Subject: interrupter bottle for our 12 kV outdoor breaker

We build a 12 kV outdoor circuit breaker and need a ceramic vacuum interrupter bottle for it, one for each phase, 20,000 a year. We aim to pay less than €90 each.

Shut, it carries 1,250 A at 50 Hz and gives off no more than 55 W. It must break 25 kA, carry 25 kA for 4 s and stay shut through a 63 kA peak. Open, it must hold 48 kV for a minute and an 85 kV impulse. Leave at least 120 mm of air between the live ends. Our insulating pillar keeps off rain and dirt.

The pillar has room for 100 mm diameter and 265 mm height with the contacts shut. The bottle may weigh 3.5 kg, of which the drive can move 0.8 kg.

Our drive opens the contacts by 9 mm, may overshoot by 2 mm and follows 3 mm of contact wear. Its spring presses them shut with 2,000 N, give or take 10%. Holding the bottle open should take no more than 170 N. We expect 10,000 operations and 20 years without servicing, in air from −40 to +40 °C, with terminals at up to 105 °C.

It has to fit these parts:
- The fixed conductor is flat, with four M8 bolts on a 44 mm circle. They enter 15 mm and are tightened to 15 Nm.
- The flexible conductor's clamp has a 20 mm bore and needs the last 26 mm of the moving end.
- The drive rod has an M10 stud that enters 15 mm and is tightened to 10 Nm.
- A centring plate, 8 mm thick, has a 36 mm hole for the moving end. Its underside is 190 mm above the fixed conductor.

## Design

## What the bottle has to survive

- **Contact force.** The spring gives up to 2,200 N and air pressure adds about 100 N, so I size the force path for 2,300 N.
- **Peak current.** With one contact spot of 0.8 mm radius, 63 kA pushes the contacts apart with 10⁻⁷ × 63,000² × ln(26/0.8) ≈ 1,400 N. The weakest spring gives 1,800 N.
- **Arc.** 25 kA has a crest of 35 kA.
- **Motion.** 9 mm of stroke, 2 mm of overshoot and 3 mm of wear. I add 2 mm before anything inside touches: 13 mm outward, 3 mm inward.

## Main choices

| Question | Taken | Alternative | Why it loses |
|---|---|---|---|
| Holding the vapour shield | ledge in one ceramic tube | shield clamped between two tubes | four metallised ends instead of two and a ledge, and more vacuum joints: it costs more |
| Shield's potential | floating | tied to the fixed end | its 7.5 mm gap to the moving end would take all 85 kV, 11 kV/mm; floating shares the voltage |
| Bellows | inside the tube | above the cap | 16 mm taller: 58 mm more on top, and the 162 mm ceramic can lose only 42; the thin wall is exposed |
| Contacts | slotted cups with slit discs | plain discs | above roughly 10 kA their arc shrinks to one hot spot |
| Ceramic to steel | thin copper ring | caps of low-expansion nickel-cobalt alloy | dearer sheet for two large caps |

## Spreading the arc

Each contact is a copper cup, Ø52, with six slanted slots in its wall, closed by a copper-chromium disc. The slots make the current run partly round the axis. Both cups have the same hand, so their fields add along the axis and keep the arc diffuse. I estimate 7 mT/kA at the centre of the gap, still to be tested. Six slits in each disc meet the slots and cut the eddy currents.

The slotted wall is too springy to take the closing force, so a steel support stands inside each cup. Its Ø12 waist sees 2,300/113 = 20 MPa and its 2 mm flange 2,300/(π × 12 × 2) = 31 MPa in shear. The flange spreads the load over a ring of about Ø12 to Ø19, which puts 14 MPa on the copper floor. Steel and a thin waist keep most of the current in the cup's wall.

## Copper sections and heat

The moving stem is Ø22 with two flats 20 across: 368 mm², 3.4 A/mm². The fixed stem's neck is Ø24: 452 mm², 2.8 A/mm². The clamp forces the tip down to Ø19.9, 4.0 A/mm² at its foot. The M10 hole therefore ends 4 mm above that foot, where all the current passes.

In 4 s at 25 kA the flatted stem warms by 0.028 µΩm × (68 A/mm²)² × 4 s / 3.45 J/cm³K ≈ 150 K. From about 110 °C it reaches 260 °C.

## A bellows that mustn't twist

The bellows is Ø42 outside, Ø30 inside and 58 mm long when shut; its free length is 56 mm. Travel takes it from 61 mm with worn contacts to 45 mm, or 1.09 to 0.80 of free length. Its mean area of 1,018 mm² gives 103 N of air force. At an estimated 6 N/mm, holding it 9 mm open takes 103 + 7 × 6 + 7 for the moving end's weight = 152 N.

Tightening the drive rod would wring it. The stem's flats therefore run in a guide with 0.1 mm of play across them, which allows 0.05/4.6 rad = 0.6° each way. The guide's skirt and collar are round, so it can be glued at whatever angle the brazed stem has. PA6 would melt at about 220 °C; PPS-GF40 keeps its shape to about 265 °C. Above the guide, a spanner on the same flats takes the rod's torque.

## Joints that cool from 780 °C

Over 80 mm, steel shrinks (18 − 7) × 10⁻⁶ × 760 × 80 ≈ 0.7 mm more than alumina. A 0.38 mm soft copper ring lies between them and yields. The vapour shield sits in a 25° cone, so it can grow and ride up without bursting the ceramic.

## Holding 85 kV in 9 mm

The open gap sees 85/9 = 9.4 kV/mm on average. The shield comes within 8 mm of the contacts, at its cone, and its upper rim within 7.5 mm of the moving bellows shield. Rims of vapour and end shields are rolled through 250°, which hides their cut edges. The end shields take the field off the ceramic's brazed ends.

## Pieces and how 20,000 a year are made

| Piece | Material | Process | What it asks |
|---|---|---|---|
| Envelope | Al2O3 | pressed isostatically, turned green, fired, ground, glazed | round ribs and roots; only ground faces seal |
| Seal rings (2) | copper OFHC | drawn, restruck, pierced | one thickness |
| Caps, guide retainer, bellows shield, end shields (2) | 304L | drawn, pierced; moving cap's seats then turned, end shields' lips rolled | sheet of one thickness, bend radii |
| Vapour shield | copper OFHC | drawn, rims rolled | ductile sheet |
| Fixed stem, contact cups (2) | copper OFHC | forged, turned; cups sawn | plane slots that a saw reaches |
| Moving stem | copper OFHC | shoulder upset, turned, milled | little waste around the Ø28 shoulder |
| Contact supports (2) | 304L | turned from bar | simple groove |
| Contact discs (2) | copper-chromium | pressed, sintered, turned, slit | no undercut |
| Bellows | 316L | hydroformed | cuffs at a crest |
| Guide | PPS-GF40 | moulded, bore broached | even walls, draft |

The getter is bought: a zirconium-coated strip, 25 × 6 × 0.3 mm.

## Order of assembly

1. Braze the fixed end: stem, cap, end shield, cup, support and disc.
2. Braze the moving end: stem, contact, bellows shield, bellows, cap, retainer and end shield. Spot-weld the getter afterwards, so that it stays fresh.
3. Stack fixed end, ring, envelope, vapour shield, ring and moving end. Seal them in a cooler vacuum furnace run.
4. Silver-plate the terminals. Slide the guide down the stem until its hooks snap, with epoxy under its skirt.

## Check against the brief

| Target | Verdict |
|---|---|
| Ø100, 265 mm shut | met: Ø89, 238 mm |
| 3.5 kg; 0.8 kg moving | met: 3.1 kg; about 0.7 kg (stem 0.40, cup 0.17, disc 0.08, rest 0.05) |
| 120 mm of air | met: 162 mm |
| 9 mm stroke, 2 overshoot, 3 wear | met: 13 mm outward, 3 inward |
| 2,000 N ± 10% | to be tested: 31 MPa in steel and 14 in copper under a central static load; a touch near the rim and the closing blow load the slotted wall too |
| 170 N to hold open | to be tested: about 152 N |
| 55 W | to be tested: 47 W at 30 µΩ |
| 25 kA breaking, 25 kA for 4 s, 63 kA peak | to be tested |
| 48 kV, 85 kV impulse | to be tested |
| 10,000 operations, 20 years, −40 to +40 °C, terminals at 105 °C | to be tested |
| Conductors, clamp, rod, plate | met in size: M8 on 44, 19 deep; M10, 18 deep; collar from 187 to 203 mm up, Ø35.9 at the plate's underside; Ø19.9 × 26 tip. The tip is round to its end, as spanner flats on its last 5 mm would leave the clamp 21 mm of full round, and it needs 26. A spanner at most 6 mm thick must hold the stem by the top of its 20 mm flats instead: of the 9.5 mm that stand out of the guide, the lowest 3 sink into it as the contacts wear, and a bruise there could jam the stem |
| 15 Nm and 10 Nm | to be tested in annealed copper |
| 20,000 a year | served by pressed, drawn, forged and moulded pieces |
| €90 | not costed, which must be done before release; one ceramic tube, plain steel caps and drawn sheet serve it |

Weak spots:
- The guide has only a few degrees in hand after a 4 s fault, and the contacts' heat then follows up the stem. This stays open: its peak temperature must be worked out, and above 265 °C it needs a thicker stem or a plastic such as PEEK.
- The furnace leaves the copper soft. I expect a 6 mm spanner to bruise the stem's flats above about 11 Nm, little more than the rod's 10. The flats must therefore stand further out of the guide, for a thicker spanner; the model doesn't have this yet.
- The ribs give about 215 mm of creepage, so outdoors the bottle depends on the pillar.
- A worn or leaking bottle is replaced whole.

design.py (build123d, millimetres) builds the pieces and their assembly, and ends with product, the parts list, where each made piece names the folder of its shop programs. Its other words: bodies: what moves as one, the first standing still; joins: how the copies of a body hold; joints: a tree, each at 0 in the pose drawn; holds_by: the pair that keeps a setting, or hand, or load; stops: copies that meet at the end of a range; springs: their two ends; order: each copy with the way it comes from, and how far; show: about six seconds of the product at work; tube: a soft hose that may be pinched shut; part_of: the larger machine; carries: the load of its use; yearly: how many are made in a year; spec: the ratings, loads, sizes and flows of such a product; tools: tool points with their payload; fills: oil, gas, sand, potting or vacuum in a vessel, not drawn.

FILE: design.py
"""Vacuum interrupter for 12 kV, 1250 A and 25 kA: upright, moving end on top, contacts shut."""
from math import acos, degrees, radians, tan

from build123d import *


EDGE = 0.5  # chamfer on turned edges
DRAW_RADIUS, STRUCK_RADIUS = 2.5, 1.5  # middle radius of a drawn and of a restruck corner, in sheet thicknesses
BRAZE_PLAY, SHEET_PLAY = 0.1, 0.22  # on the diameter of a turned or sized and of a pierced brazing seat
RELIEF = 0.1  # keeps a second seat clear of the first; filler takes it up
GAP, OVERSHOOT, SPARE, WEAR = 9, 2, 2, 3  # travel of the moving contact
TRAVEL = GAP + OVERSHOOT + SPARE

# Envelope
ENVELOPE_L, RIB_D, ROOT_D, BAND_D = 162, 89, 83, 85
RIB_PITCH, RIB_W, ROOT_R = 8, 4.5, 1.5
END_RIB_W, END_R = 6, 1
LOWER_RIBS, UPPER_RIBS = 10, 9  # below and above the smooth band
BORE_D, LEDGE_D, LEDGE_W, LEDGE_Z = 74, 67.5, 2, 55
LEDGE_ANGLE = 25  # the ledge's metallised cone centres and carries the vapour shield
LEDGE_RISE = 1 / tan(radians(LEDGE_ANGLE)) / 2  # for each millimetre of diameter
LEDGE_H = LEDGE_RISE * (BORE_D - LEDGE_D)

# Seal rings, caps and guide retainer
SEAL_D = 86.5
SEAL_T, SEAL_BORE, BEAD_W, BEAD_H = 0.38, 71, 2, 0.8  # the ring's bead centres the cap
PILOT_L, PILOT_PLAY = 2, 0.7  # its pilot centres it in the ceramic; the play closes in the furnace's heat
CAP_D, FIXED_CAP_H, MOVING_CAP_H = 80, 7.5, 6.5
DISH_D, DISH_FLOOR_D, DISH_DEPTH = 68, 56.4, 3  # its slope centres the retainer
RETAINER_D, RETAINER_H, RETAINER_HOLE, RETAINER_T = 55, 11.5, 42, 0.91
CAP_T, SOCKET_DEPTH = 1.21, 0.6  # the socket in the moving cap takes the bellows' upper cuff

# Guide
COLLAR_D, COLLAR_TOP, COLLAR_R = 36, 26, 1
GUIDE_WALL, GUIDE_FILLET, GUIDE_PLAY, LEAD_IN, DRAFT = 2, 0.6, 0.2, 0.3, 1
LEAN = tan(radians(DRAFT))
SLEEVE_D, SLEEVE_AF, SLEEVE_L, WEBS, WEB_W = 26.5, 24.5, 31, 12, 1.6
SKIRT_D, SKIRT_H = RETAINER_HOLE - 2 * GUIDE_PLAY, RETAINER_H - RETAINER_T - RELIEF  # it stands on the cap
HOOKS, HOOK_W, HOOK_T, HOOK_SLIT, BARB, RAMP = 4, 4, 0.9, 1.7, 0.4, 3  # they snap under the retainer's lip

# Stems
STEM_D, STEM_AF, STEM_OUT = 22, 20, 9.5  # a 6 mm spanner on the flats' top takes the drive rod's torque
FLAT_PLAY = 0.1  # across the flats, in the guide's broached bore: the bellows twists less than a degree
TIP_D, TIP_L = 19.9, 26  # for the 20 mm clamp of the flexible conductor
# ISO 261 M10 for the drive rod; the hole ends above the clamp's foot, where all the current passes
ROD_THREAD = dict(d=10, pitch=1.5, depth=18, drill=8.5, drilled=20.5)
BOLT_THREAD = dict(d=8, pitch=1.25, depth=19, drill=6.8, drilled=21)  # ISO 261 M8 for the fixed conductor
BOLTS, BOLT_CIRCLE, DRILL_POINT = 4, 44, 140
SHOULDER_D, SPIGOT_D, SPIGOT_L = 28, 12, 4.9
NECK_D, NECK_R = 24, 3
TERMINAL_D, TERMINAL_H, PLUG_D, PLUG_TOP = 66, 3, 60, 25  # the plug passes through the fixed cap

# Contacts
CONTACT_D, CUP_BORE, CUP_FLOOR, CUP_H, CUP_CONE = 52, 40, 6, 19, 2
SLOTS, SLOT_W, SLOT_ANGLE = 6, 1.4, 22  # they make the cup's wall a coil with an axial field
SLOT_EXIT, SLOT_ROOT = 14, 10  # from the axis: where a slot leaves the rim, and its floor
SLIT_W, SLIT_ROOT = 1, 8  # a slit in the disc meets each slot and cuts the eddy currents
SUPPORT_D, SUPPORT_WAIST, SUPPORT_END, SUPPORT_R = 24, 12, 2, 1.5
DISC_T, DISC_SPIGOT, DISC_FACE_D, DISC_BEVEL, RIM_R = 4, 1.5, 46, 0.5, 2
SUPPORT_Z = SPIGOT_L + RELIEF
SUPPORT_H = CUP_H - SUPPORT_Z - DISC_SPIGOT - RELIEF
SLIT_TURN = -degrees(acos(4 * SLOT_EXIT / (CONTACT_D + CUP_BORE)))

# Bellows, shields and getter
BELLOWS_D, BELLOWS_BORE = 42, 30  # each end is trimmed at a crest, which leaves a cuff of the full diameter
BELLOWS_L, BELLOWS_FREE, PLY, FOLDS = 58, 56, 0.12, 16
BELLOWS_SHIELD_D, BELLOWS_SHIELD_H, BELLOWS_SHIELD_T = 46, 26, 0.76
CUFF_Z, CUFF_SEAT_H, FLARE_H = 1.3, 2.8, 3  # the lower cuff sits on the radius in its shield's sized foot
SHIELD_D, SHIELD_NECK_D, SHIELD_H, SHIELD_NECK_H, SHIELD_T = 71, 66, 80, 11, 0.91  # vapour shield
END_SHIELD_D, END_SHIELD_H, END_SHIELD_T, BRIM_D = 67.5, 20, 0.61, 72.6
CURL_R, END_CURL_R, CURL_ANGLE = 2.5, 1.6, 250  # rolled rims turn the shields' cut edges out of the field
GETTER_L, GETTER_W, GETTER_T = 25, 6, 0.3

# Heights in the product
Z_CONTACT = 90
Z_SEAL = TERMINAL_H + FIXED_CAP_H
Z_ENVELOPE = Z_SEAL + SEAL_T
Z_TOP_SEAL = Z_ENVELOPE + ENVELOPE_L
Z_MOVING_CAP = Z_TOP_SEAL + SEAL_T + MOVING_CAP_H
Z_END_SHIELD = Z_MOVING_CAP - CAP_T - END_SHIELD_H
Z_DISH = Z_MOVING_CAP - DISH_DEPTH
Z_SOCKET = Z_DISH - CAP_T + SOCKET_DEPTH
Z_BELLOWS = Z_SOCKET - BELLOWS_L
Z_BELLOWS_SHIELD = Z_BELLOWS - CUFF_Z
Z_FIXED_CUP = Z_CONTACT - DISC_T - CUP_H
Z_MOVING_CUP = Z_CONTACT + DISC_T + CUP_H
Z_SHIELD = Z_ENVELOPE + LEDGE_Z - LEDGE_RISE * (LEDGE_D - SHIELD_NECK_D) - SHIELD_NECK_H
Z_TIP = Z_DISH + COLLAR_TOP + STEM_OUT + TIP_L

# Along the moving stem, from the cup's seat
SHOULDER_L = Z_BELLOWS_SHIELD - Z_MOVING_CUP
FLATS_FROM = Z_DISH - SLEEVE_L - TRAVEL - Z_MOVING_CUP  # the flats' ends meet the guide at full travel
STEM_L = Z_TIP - Z_MOVING_CUP

UP = (Align.CENTER, Align.CENTER, Align.MIN)
CORNER = (Align.MIN, Align.MIN)
INWARD = (Align.MAX, Align.CENTER)
OUTWARD = (Align.MIN, Align.CENTER, Align.MIN)
FLIP = Rot(180, 0, 0)


def corners(sketch, *points):
    """The corners of a sketch that lie at these points."""
    return [sketch.vertices().sort_by_distance(point)[0] for point in points]


def drill_depth(thread):
    return thread["drilled"] + thread["drill"] / 2 / tan(radians(DRILL_POINT / 2))


def tapped_hole(thread):
    """The room of a blind, countersunk thread, from z = 0 down."""
    r, core, depth = thread["d"] / 2, thread["drill"] / 2, thread["depth"]
    with BuildPart() as hole:
        with BuildSketch(Plane.XZ):
            Polygon((0, 0), (0, -drill_depth(thread)), (core, -thread["drilled"]), (core, -depth), (r, -depth),
                    (r, -EDGE), (r + EDGE, 0), align=None)
        revolve(axis=Axis.Z)
    return hole.part


def two_flats(d, across):
    with BuildSketch() as section:
        Circle(d / 2)
        Rectangle(2 * d, across, mode=Mode.INTERSECT)
    return section.sketch


def tube(d, bore, length, arc=360):
    with BuildPart() as ring:
        with BuildSketch(Plane.XZ), Locations((bore / 2, 0)):
            Rectangle((d - bore) / 2, length, align=CORNER)
        revolve(axis=Axis.Z, revolution_arc=arc)
    return ring.part


def round_sheet(middle, t):
    """A round shell of sheet, from its middle line."""
    with BuildPart() as shell:
        with BuildSketch(Plane.XZ):
            trace(middle.line, t)
        revolve(axis=Axis.Z)
    return shell.part


def plain_cup(d, h, t):
    with BuildLine() as middle:
        FilletPolyline((0, t / 2), ((d - t) / 2, t / 2), ((d - t) / 2, h), radius=DRAW_RADIUS * t)
    return round_sheet(middle, t)


def dished_cup(d, h, t):
    r, floor = (d - t) / 2, DISH_DEPTH + t / 2
    with BuildLine() as middle:
        FilletPolyline((0, floor), (DISH_FLOOR_D / 2, floor), (DISH_D / 2, t / 2), (r, t / 2), (r, h),
                       radius=DRAW_RADIUS * t)
    return round_sheet(middle, t)


def flared_cup(d, h, t):
    seat, r = (BELLOWS_D + BRAZE_PLAY + t) / 2, (d - t) / 2
    with BuildLine() as middle:
        FilletPolyline((0, t / 2), (seat, t / 2), (seat, CUFF_SEAT_H), (r, CUFF_SEAT_H + FLARE_H), (r, h),
                       radius=STRUCK_RADIUS * t)
    return round_sheet(middle, t)


def beaded_dish(d, t):
    """The seal ring before piercing; z = 0 is the ceramic's end."""
    pilot = (BORE_D - PILOT_PLAY - t) / 2
    foot, floor, crest = pilot + BEAD_W, t / 2 - PILOT_L, t / 2 + BEAD_H
    with BuildLine() as middle:
        FilletPolyline((0, floor), (pilot, floor), (pilot, crest), (foot - BEAD_H, crest), (foot, t / 2), (d / 2, t / 2),
                       radius=STRUCK_RADIUS * t)
    return round_sheet(middle, t)


def shield_wall(top):
    """The corners of the vapour shield's middle line, from its lower curl up."""
    neck, r = (SHIELD_NECK_D - SHIELD_T) / 2, (SHIELD_D - SHIELD_T) / 2
    z = SHIELD_NECK_H + SHIELD_T / 2 * tan(radians(LEDGE_ANGLE / 2))
    return [(neck, CURL_R), (neck, z), (r, z + LEDGE_RISE * (SHIELD_D - SHIELD_NECK_D)), (r, top)]


def end_shield_wall():
    """The corners of an end shield's middle line, from its curl to its brim."""
    r, brim = (END_SHIELD_D - END_SHIELD_T) / 2, END_SHIELD_H - END_SHIELD_T / 2
    return [(r, END_CURL_R), (r, brim), (BRIM_D / 2, brim)]


def pierced(cup, d):
    with BuildPart() as piece:
        add(cup)
        Hole(d / 2)
    return piece.part


def make_envelope():
    first = END_RIB_W - RIB_W / 2
    lower = [first + i * RIB_PITCH for i in range(LOWER_RIBS)]
    upper = [ENVELOPE_L - first - i * RIB_PITCH for i in range(UPPER_RIBS)]
    bore = BORE_D / 2
    ledge = [(bore, LEDGE_Z - LEDGE_W - LEDGE_H / 2), (LEDGE_D / 2, LEDGE_Z - LEDGE_W), (LEDGE_D / 2, LEDGE_Z),
             (bore, LEDGE_Z + LEDGE_H)]
    with BuildPart() as envelope:
        with BuildSketch(Plane.XZ) as wall:
            Rectangle(ROOT_D / 2, ENVELOPE_L, align=CORNER)
            with Locations([(RIB_D / 4, z) for z in lower + upper]):  # ribs
                SlotOverall(RIB_D / 2, RIB_W)
            with Locations((0, 0), (0, ENVELOPE_L - first)):  # the end ribs are square toward the seals
                Rectangle(RIB_D / 2, first, align=CORNER)
            with Locations((0, lower[-1])):  # smooth band
                Rectangle(BAND_D / 2, upper[-1] - lower[-1], align=CORNER)
            fillet(corners(wall, (RIB_D / 2, 0), (RIB_D / 2, ENVELOPE_L)), END_R)
            Polygon((0, 0), (bore, 0), *ledge, (bore, ENVELOPE_L), (0, ENVELOPE_L), align=None, mode=Mode.SUBTRACT)
            fillet(corners(wall, *ledge[:3]), ROOT_R)
            chamfer(corners(wall, (bore, 0), (bore, ENVELOPE_L)), EDGE)
        revolve(axis=Axis.Z)
        circles = envelope.edges().filter_by(GeomType.CIRCLE)
        fillet([edge for edge in circles if round(2 * edge.radius, 3) in (ROOT_D, BAND_D)], ROOT_R)
    return envelope.part


def make_seal_ring():
    return pierced(beaded_dish(SEAL_D, SEAL_T), SEAL_BORE)


def make_fixed_cap():
    return pierced(plain_cup(CAP_D, FIXED_CAP_H, CAP_T), PLUG_D + SHEET_PLAY)


def make_moving_cap():
    with BuildPart() as cap:
        add(dished_cup(CAP_D, MOVING_CAP_H, CAP_T))
        with Locations((0, 0, DISH_DEPTH + CAP_T)):
            CounterBoreHole((SLEEVE_D + GUIDE_PLAY) / 2, (BELLOWS_D + BRAZE_PLAY) / 2, SOCKET_DEPTH)
    return cap.part


def make_guide_retainer():
    return pierced(plain_cup(RETAINER_D, RETAINER_H, RETAINER_T), RETAINER_HOLE)


def guide_hook():
    """A hook that rises from the skirt's foot, on +x."""
    foot = SKIRT_D / 2 - LEAN * SKIRT_H
    with BuildPart() as hook:
        with BuildSketch(Plane.XZ):
            Polygon((foot - HOOK_T, 0), (foot, 0), (SKIRT_D / 2 - LEAN * RAMP, SKIRT_H - RAMP),
                    (RETAINER_HOLE / 2 + BARB, SKIRT_H), (SKIRT_D / 2 - HOOK_T, SKIRT_H), align=None)
        revolve(axis=Axis.Z)
        with BuildSketch(), Locations((foot, 0)):
            Rectangle(2 * GUIDE_WALL, HOOK_W)
        extrude(amount=SKIRT_H, taper=DRAFT, mode=Mode.INTERSECT)
    return hook.part


def guide_body():
    """The guide without its bore; z = 0 is the floor of the cap's dish."""
    roof, under, collar_h = COLLAR_TOP - GUIDE_WALL, SKIRT_H - GUIDE_WALL, COLLAR_TOP - SKIRT_H
    collar_r, hollow_r, skirt_r, inner_r = COLLAR_D / 2, COLLAR_D / 2 - GUIDE_WALL, SKIRT_D / 2, SKIRT_D / 2 - GUIDE_WALL
    hook = guide_hook()
    with BuildPart() as guide:
        with Locations((0, 0, SKIRT_H)):  # collar
            Cone(collar_r, collar_r - LEAN * collar_h, collar_h, align=UP)
        fillet(guide.edges().sort_by(Axis.Z)[-1], COLLAR_R)
        Cone(skirt_r - LEAN * SKIRT_H, skirt_r, SKIRT_H, align=UP)  # skirt; both are cored from below
        Cone(inner_r, inner_r - LEAN * under, under, align=UP, mode=Mode.SUBTRACT)
        with Locations((0, 0, under)):
            Cone(hollow_r, hollow_r - LEAN * collar_h, collar_h, align=UP, mode=Mode.SUBTRACT)
        for z in (-SLEEVE_L, roof):  # sleeve
            with BuildSketch(Plane.XY.offset(z)):
                add(two_flats(SLEEVE_D + 2 * LEAN * z, SLEEVE_AF + 2 * LEAN * z))
        loft(ruled=True)
        fillet(guide.edges().filter_by_position(Axis.Z, roof - EDGE, roof + EDGE), GUIDE_FILLET)
        for r, height in ((hollow_r, roof), (inner_r, under)):  # webs to collar and skirt
            with BuildSketch(), PolarLocations(r + GUIDE_WALL / 2, WEBS):
                Rectangle(r + GUIDE_WALL - SLEEVE_AF / 2, WEB_W, align=INWARD)
            extrude(amount=height + GUIDE_WALL / 2, taper=-DRAFT / 2)
        with BuildSketch(Plane.XY.offset(GUIDE_WALL)):  # windows for the hooks
            with PolarLocations(skirt_r, HOOKS, 180 / HOOKS):
                Rectangle(4 * GUIDE_WALL, HOOK_W + 2 * HOOK_SLIT)
            Circle(inner_r - EDGE, mode=Mode.SUBTRACT)
        extrude(amount=under, taper=-DRAFT / 2, mode=Mode.SUBTRACT)
        with PolarLocations(0, HOOKS, 180 / HOOKS):
            add(hook)
    return guide.part


def make_guide():
    with BuildPart() as guide:
        add(guide_body())
        extrude(two_flats(STEM_D + GUIDE_PLAY, STEM_AF + FLAT_PLAY), SLEEVE_L, both=True, mode=Mode.SUBTRACT)
        for end, size in ((0, LEAD_IN), (-1, EDGE)):
            chamfer(guide.faces().sort_by(Axis.Z)[end].inner_wires()[0].edges(), size)
    return guide.part


def make_moving_stem():
    spigot_r, step = (SPIGOT_D - BRAZE_PLAY) / 2, STEM_L - TIP_L
    with BuildPart() as stem:
        with BuildSketch(Plane.XZ) as half:
            Polygon((0, -SPIGOT_L), (spigot_r, -SPIGOT_L), (spigot_r, 0), (SHOULDER_D / 2, 0),
                    (SHOULDER_D / 2, SHOULDER_L), (STEM_D / 2, SHOULDER_L), (STEM_D / 2, step), (TIP_D / 2, step),
                    (TIP_D / 2, STEM_L), (0, STEM_L), align=None)
            chamfer(corners(half, (spigot_r, -SPIGOT_L), (STEM_D / 2, step), (TIP_D / 2, STEM_L)), EDGE)
        revolve(axis=Axis.Z)
        with Locations((0, 0, FLATS_FROM)), GridLocations(0, STEM_AF + STEM_D, 1, 2):
            Box(STEM_D, STEM_D, STEM_L, align=UP, mode=Mode.SUBTRACT)
        add(Pos(0, 0, STEM_L) * tapped_hole(ROD_THREAD), mode=Mode.SUBTRACT)
    return stem.part


def make_fixed_stem():
    spigot_r, top = (SPIGOT_D - BRAZE_PLAY) / 2, Z_FIXED_CUP + SPIGOT_L
    bolt_hole = FLIP * tapped_hole(BOLT_THREAD)
    with BuildPart() as stem:
        with BuildSketch(Plane.XZ) as half:
            Polygon((0, 0), (TERMINAL_D / 2, 0), (TERMINAL_D / 2, TERMINAL_H), (PLUG_D / 2, TERMINAL_H),
                    (PLUG_D / 2, PLUG_TOP), (NECK_D / 2, PLUG_TOP), (NECK_D / 2, Z_FIXED_CUP), (spigot_r, Z_FIXED_CUP),
                    (spigot_r, top), (0, top), align=None)
            fillet(corners(half, (PLUG_D / 2, PLUG_TOP), (NECK_D / 2, PLUG_TOP)), NECK_R)
            chamfer(corners(half, (TERMINAL_D / 2, 0), (spigot_r, top)), EDGE)
        revolve(axis=Axis.Z)
        with PolarLocations(BOLT_CIRCLE / 2, BOLTS):
            add(bolt_hole, mode=Mode.SUBTRACT)
    return stem.part


def slot_plane(i):
    """The middle plane of a slot: x runs up the slot, and the origin lies on its floor."""
    z = CUP_H - SLOT_EXIT * tan(radians(SLOT_ANGLE))
    return Rot(0, 0, i * 360 / SLOTS) * Pos(0, -SLOT_ROOT, z) * Rot(0, -SLOT_ANGLE, 0)


def make_contact_cup():
    with BuildPart() as cup:
        with BuildSketch(Plane.XZ) as half:
            Polygon((SPIGOT_D / 2, 0), (SHOULDER_D / 2, 0), (CONTACT_D / 2, CUP_CONE), (CONTACT_D / 2, CUP_H),
                    (CUP_BORE / 2, CUP_H), (CUP_BORE / 2, CUP_FLOOR), (SUPPORT_D / 2, CUP_FLOOR),
                    (SUPPORT_D / 2, SUPPORT_Z), (SPIGOT_D / 2, SUPPORT_Z), align=None)
            fillet(corners(half, (CONTACT_D / 2, CUP_CONE)), RIM_R)
            chamfer(corners(half, (SPIGOT_D / 2, 0), (CUP_BORE / 2, CUP_H)), EDGE)
        revolve(axis=Axis.Z)
        with Locations([slot_plane(i) for i in range(SLOTS)]):
            Box(2 * CONTACT_D, CONTACT_D, SLOT_W, align=(Align.CENTER, Align.MAX, Align.CENTER), mode=Mode.SUBTRACT)
    return cup.part


def make_contact_support():
    with BuildPart() as support:
        with BuildSketch(Plane.XZ) as half:
            Rectangle((SUPPORT_D - BRAZE_PLAY) / 2, SUPPORT_H, align=CORNER)
            chamfer(half.vertices().group_by(Axis.X)[-1], EDGE)
            with Locations((SUPPORT_WAIST / 2, SUPPORT_END)):
                RectangleRounded(SUPPORT_D, SUPPORT_H - 2 * SUPPORT_END, SUPPORT_R, align=CORNER, mode=Mode.SUBTRACT)
        revolve(axis=Axis.Z)
    return support.part


def make_contact_disc():
    spigot_r, rim = (CUP_BORE - BRAZE_PLAY) / 2, (CONTACT_D / 2, DISC_T - DISC_BEVEL)
    with BuildPart() as disc:
        with BuildSketch(Plane.XZ) as half:
            Polygon((0, -DISC_SPIGOT), (spigot_r, -DISC_SPIGOT), (spigot_r, 0), (CONTACT_D / 2, 0), rim,
                    (DISC_FACE_D / 2, DISC_T), (0, DISC_T), align=None)
            fillet(corners(half, rim), RIM_R)
        revolve(axis=Axis.Z)
        with Locations((0, 0, -DISC_SPIGOT)), PolarLocations(SLIT_ROOT, SLOTS):
            Box(CONTACT_D, SLIT_W, DISC_SPIGOT + DISC_T, align=OUTWARD, mode=Mode.SUBTRACT)
    return disc.part


def make_bellows():
    return tube(BELLOWS_D, BELLOWS_BORE, BELLOWS_L)  # the room that its folds and cuffs fill


def make_bellows_shield():
    return pierced(flared_cup(BELLOWS_SHIELD_D, BELLOWS_SHIELD_H, BELLOWS_SHIELD_T), STEM_D + SHEET_PLAY)


def make_vapour_shield():
    wall = shield_wall(SHIELD_H - CURL_R)
    with BuildLine() as middle:
        FilletPolyline(wall, radius=DRAW_RADIUS * SHIELD_T)
        JernArc(wall[0], (0, -1), CURL_R - SHIELD_T / 2, -CURL_ANGLE)
        JernArc(wall[-1], (0, 1), CURL_R - SHIELD_T / 2, CURL_ANGLE)
    return round_sheet(middle, SHIELD_T)


def make_end_shield():
    wall = end_shield_wall()
    with BuildLine() as middle:
        FilletPolyline(wall, radius=DRAW_RADIUS * END_SHIELD_T)
        JernArc(wall[0], (0, -1), END_CURL_R - END_SHIELD_T / 2, -CURL_ANGLE)
    return round_sheet(middle, END_SHIELD_T)


def make_getter():
    d = END_SHIELD_D - 2 * END_SHIELD_T
    return tube(d, d - 2 * GETTER_T, GETTER_W, degrees(2 * GETTER_L / d))


if __name__ == "__main__":
    seal_ring, end_shield = make_seal_ring(), make_end_shield()
    cup, support, disc = make_contact_cup(), make_contact_support(), make_contact_disc()
    electrodes = [Pos(0, 0, Z_FIXED_CUP), Pos(0, 0, Z_MOVING_CUP) * FLIP]
    assembly = Compound(children=[
        Pos(0, 0, Z_ENVELOPE) * make_envelope(),  # Envelope-1
        Pos(0, 0, Z_ENVELOPE) * FLIP * seal_ring,  # Seal ring-1
        Pos(0, 0, Z_TOP_SEAL) * seal_ring,  # Seal ring-2
        Pos(0, 0, TERMINAL_H) * make_fixed_cap(),  # Fixed cap-1
        Pos(0, 0, Z_MOVING_CAP) * FLIP * make_moving_cap(),  # Moving cap-1
        Pos(0, 0, Z_DISH + RETAINER_H) * FLIP * make_guide_retainer(),  # Guide retainer-1
        Pos(0, 0, Z_DISH) * make_guide(),  # Guide-1
        Pos(0, 0, 0) * make_fixed_stem(),  # Fixed stem-1
        Pos(0, 0, Z_MOVING_CUP) * make_moving_stem(),  # Moving stem-1
        *[place * cup for place in electrodes],  # Contact cup
        *[place * Pos(0, 0, SUPPORT_Z) * support for place in electrodes],  # Contact support
        *[place * Pos(0, 0, CUP_H) * Rot(0, 0, SLIT_TURN) * disc for place in electrodes],  # Contact disc
        Pos(0, 0, Z_BELLOWS) * make_bellows(),  # Bellows-1
        Pos(0, 0, Z_BELLOWS_SHIELD) * make_bellows_shield(),  # Bellows shield-1
        Pos(0, 0, Z_SHIELD) * make_vapour_shield(),  # Vapour shield-1
        Pos(0, 0, TERMINAL_H + CAP_T + END_SHIELD_H) * FLIP * end_shield,  # End shield-1
        Pos(0, 0, Z_END_SHIELD) * end_shield,  # End shield-2
        Pos(0, 0, Z_END_SHIELD + (END_SHIELD_H - GETTER_W) / 2) * make_getter(),  # Getter-1
    ])


def above(copy, travel):
    return {"put": [copy], "from": [0, 0, 1], "travel": travel}


def below(copy, travel):
    return {"put": [copy], "from": [0, 0, -1], "travel": travel}


COPPER = {"material": "copper OFHC", "finish": "copper"}
SILVERED = {"material": "copper OFHC", "finish": "silver"}
NICKELLED = {"material": "stainless steel 304L", "finish": "nickel"}

product = {
    "name": "Vacuum interrupter",
    "yearly": 20000,
    "part_of": "outdoor vacuum circuit breaker",
    "pieces": {
        "Envelope": {"folder": "envelope", "material": "ceramic Al2O3", "finish": "white glaze"},
        "Seal ring": {"folder": "seal_ring", **COPPER},
        "Fixed cap": {"folder": "fixed_cap", **NICKELLED},
        "Moving cap": {"folder": "moving_cap", **NICKELLED},
        "Guide retainer": {"folder": "guide_retainer", **NICKELLED},
        "Guide": {"folder": "guide", "material": "PPS-GF40", "finish": "black plastic"},  # bears short-circuit heat
        "Fixed stem": {"folder": "fixed_stem", **SILVERED},
        "Moving stem": {"folder": "moving_stem", **SILVERED},
        "Contact cup": {"folder": "contact_cup", **COPPER},
        "Contact support": {"folder": "contact_support", **NICKELLED},
        "Contact disc": {"folder": "contact_disc", "material": "copper-chromium contact", "finish": "copper"},
        "Bellows": {"folder": "bellows", "material": "stainless steel 316L", "finish": "stainless steel"},
        "Bellows shield": {"folder": "bellows_shield", **NICKELLED},
        "Vapour shield": {"folder": "vapour_shield", **COPPER},
        "End shield": {"folder": "end_shield", "material": "stainless steel 304L", "finish": "stainless steel"},
        "Getter": {"bought": f"zirconium-coated getter strip {GETTER_L} x {GETTER_W} x {GETTER_T}",
                   "material": "steel", "finish": "blackened steel", "grams": 0.3},
    },
    "bodies": {
        "tube": ["Envelope-1"],
        "electrode": ["Moving stem-1", "Contact cup-2", "Contact support-2", "Contact disc-2", "Bellows shield-1"],
    },
    "joins": [
        *[[a, b, "braze"] for a, b in [  # in vacuum; the silver-copper filler rings aren't drawn
            ("Fixed stem-1", "Fixed cap-1"), ("Fixed cap-1", "Seal ring-1"), ("Seal ring-1", "Envelope-1"),
            ("Seal ring-2", "Envelope-1"), ("Moving cap-1", "Seal ring-2"), ("Bellows-1", "Moving cap-1"),
            ("Bellows shield-1", "Moving stem-1"), ("End shield-1", "Fixed cap-1"), ("End shield-2", "Moving cap-1"),
            ("Vapour shield-1", "Envelope-1"), ("Guide retainer-1", "Moving cap-1"),
            ("Contact cup-1", "Fixed stem-1"), ("Contact cup-2", "Moving stem-1")]],
        *[[f"Contact {a}-{n}", f"Contact {b}-{n}", "braze"]
          for n in (1, 2) for a, b in (("support", "cup"), ("disc", "cup"), ("disc", "support"))],
        ["Guide-1", "Guide retainer-1", "snap"],
        ["Guide-1", "Moving cap-1", "glue"],  # epoxy under the skirt locks it at the angle that the stem's flats give it
        ["Getter-1", "End shield-2", "weld"],  # spot welds on the unplated wall
    ],
    "joints": [{"name": "stroke", "type": "slide", "on": "tube", "moves": "electrode",
                "at": [0, 0, Z_DISH], "axis": [0, 0, 1],
                "range": [0, TRAVEL],  # with new contacts; as they wear, the shut end sinks by WEAR
                "holds_by": "load"}],  # air in the bellows shuts it with about 100 N; the breaker holds it open
    "stops": [{"joint": "stroke", "at": 0, "between": ["Contact disc-2", "Contact disc-1"]},
              {"joint": "stroke", "at": TRAVEL, "between": ["Moving stem-1", "Guide-1"]}],  # met only on a loose tube
    # The bellows is a seal, a little stretched when shut; its lower cuff is brazed in its shield's foot
    "springs": [{"copy": "Bellows-1", "from": ["tube", [0, 0, Z_SOCKET]], "to": ["electrode", [0, 0, Z_BELLOWS]]}],
    "fills": [{"in": "Envelope-1", "of": "vacuum", "litres": 0.5}],
    "carries": [{"on": ["Moving stem-1"], "newtons": 2200}],  # the breaker's contact spring
    "order": [  # both ends are brazed first, with a blade to line up slits and slots; a cooler run seals the tube
        {"put": ["Fixed stem-1"]}, above("Fixed cap-1", 80), above("End shield-1", 80), above("Contact cup-1", 20),
        above("Contact support-1", 25), above("Contact disc-1", 15),
        {"group": "moving end", "steps": [
            {"put": ["Moving stem-1"]}, below("Contact cup-2", 20), below("Contact support-2", 25),
            below("Contact disc-2", 15), above("Bellows shield-1", 135), above("Bellows-1", 135),
            above("Moving cap-1", 75), above("Guide retainer-1", 75), below("End shield-2", 100),
            {"put": ["Getter-1"], "path": [[-4.5, -2, 0], [0, 0, -100]]}]},  # between the runs, to keep it fresh
        above("Seal ring-1", 90), above("Envelope-1", 90), above("Vapour shield-1", 130), above("Seal ring-2", 10),
        above("@moving end", 100),  # for the sealing run, a bush stands in for the guide; cap and stem are weighted
        above("Guide-1", 105),  # after furnace and plating; the hooks hold it while the epoxy cures
    ],
    "show": [{"move": {"stroke": gap}, "seconds": seconds}
             for gap, seconds in 2 * [(GAP, 0.6), (GAP, 0.9), (0, 0.8), (0, 0.7)]],
    "spec": {
        "size": [RIB_D, RIB_D, Z_TIP], "grams": 3100, "volts": 12000, "amps": 1250, "hz": 50, "ka": 25, "bil_kv": 85,
        "watts_lost": 47, "cooling": "AN", "ip": "IP00",
        "mates": [["Moving stem-1", "M10"], ["Fixed stem-1", "M8"], ["Fixed stem-1", f"PCD {BOLT_CIRCLE}"]],
        "swap": {"pull": [0, 0, 1], "grip": "Envelope-1", "live": False, "tools": True},
    },
}
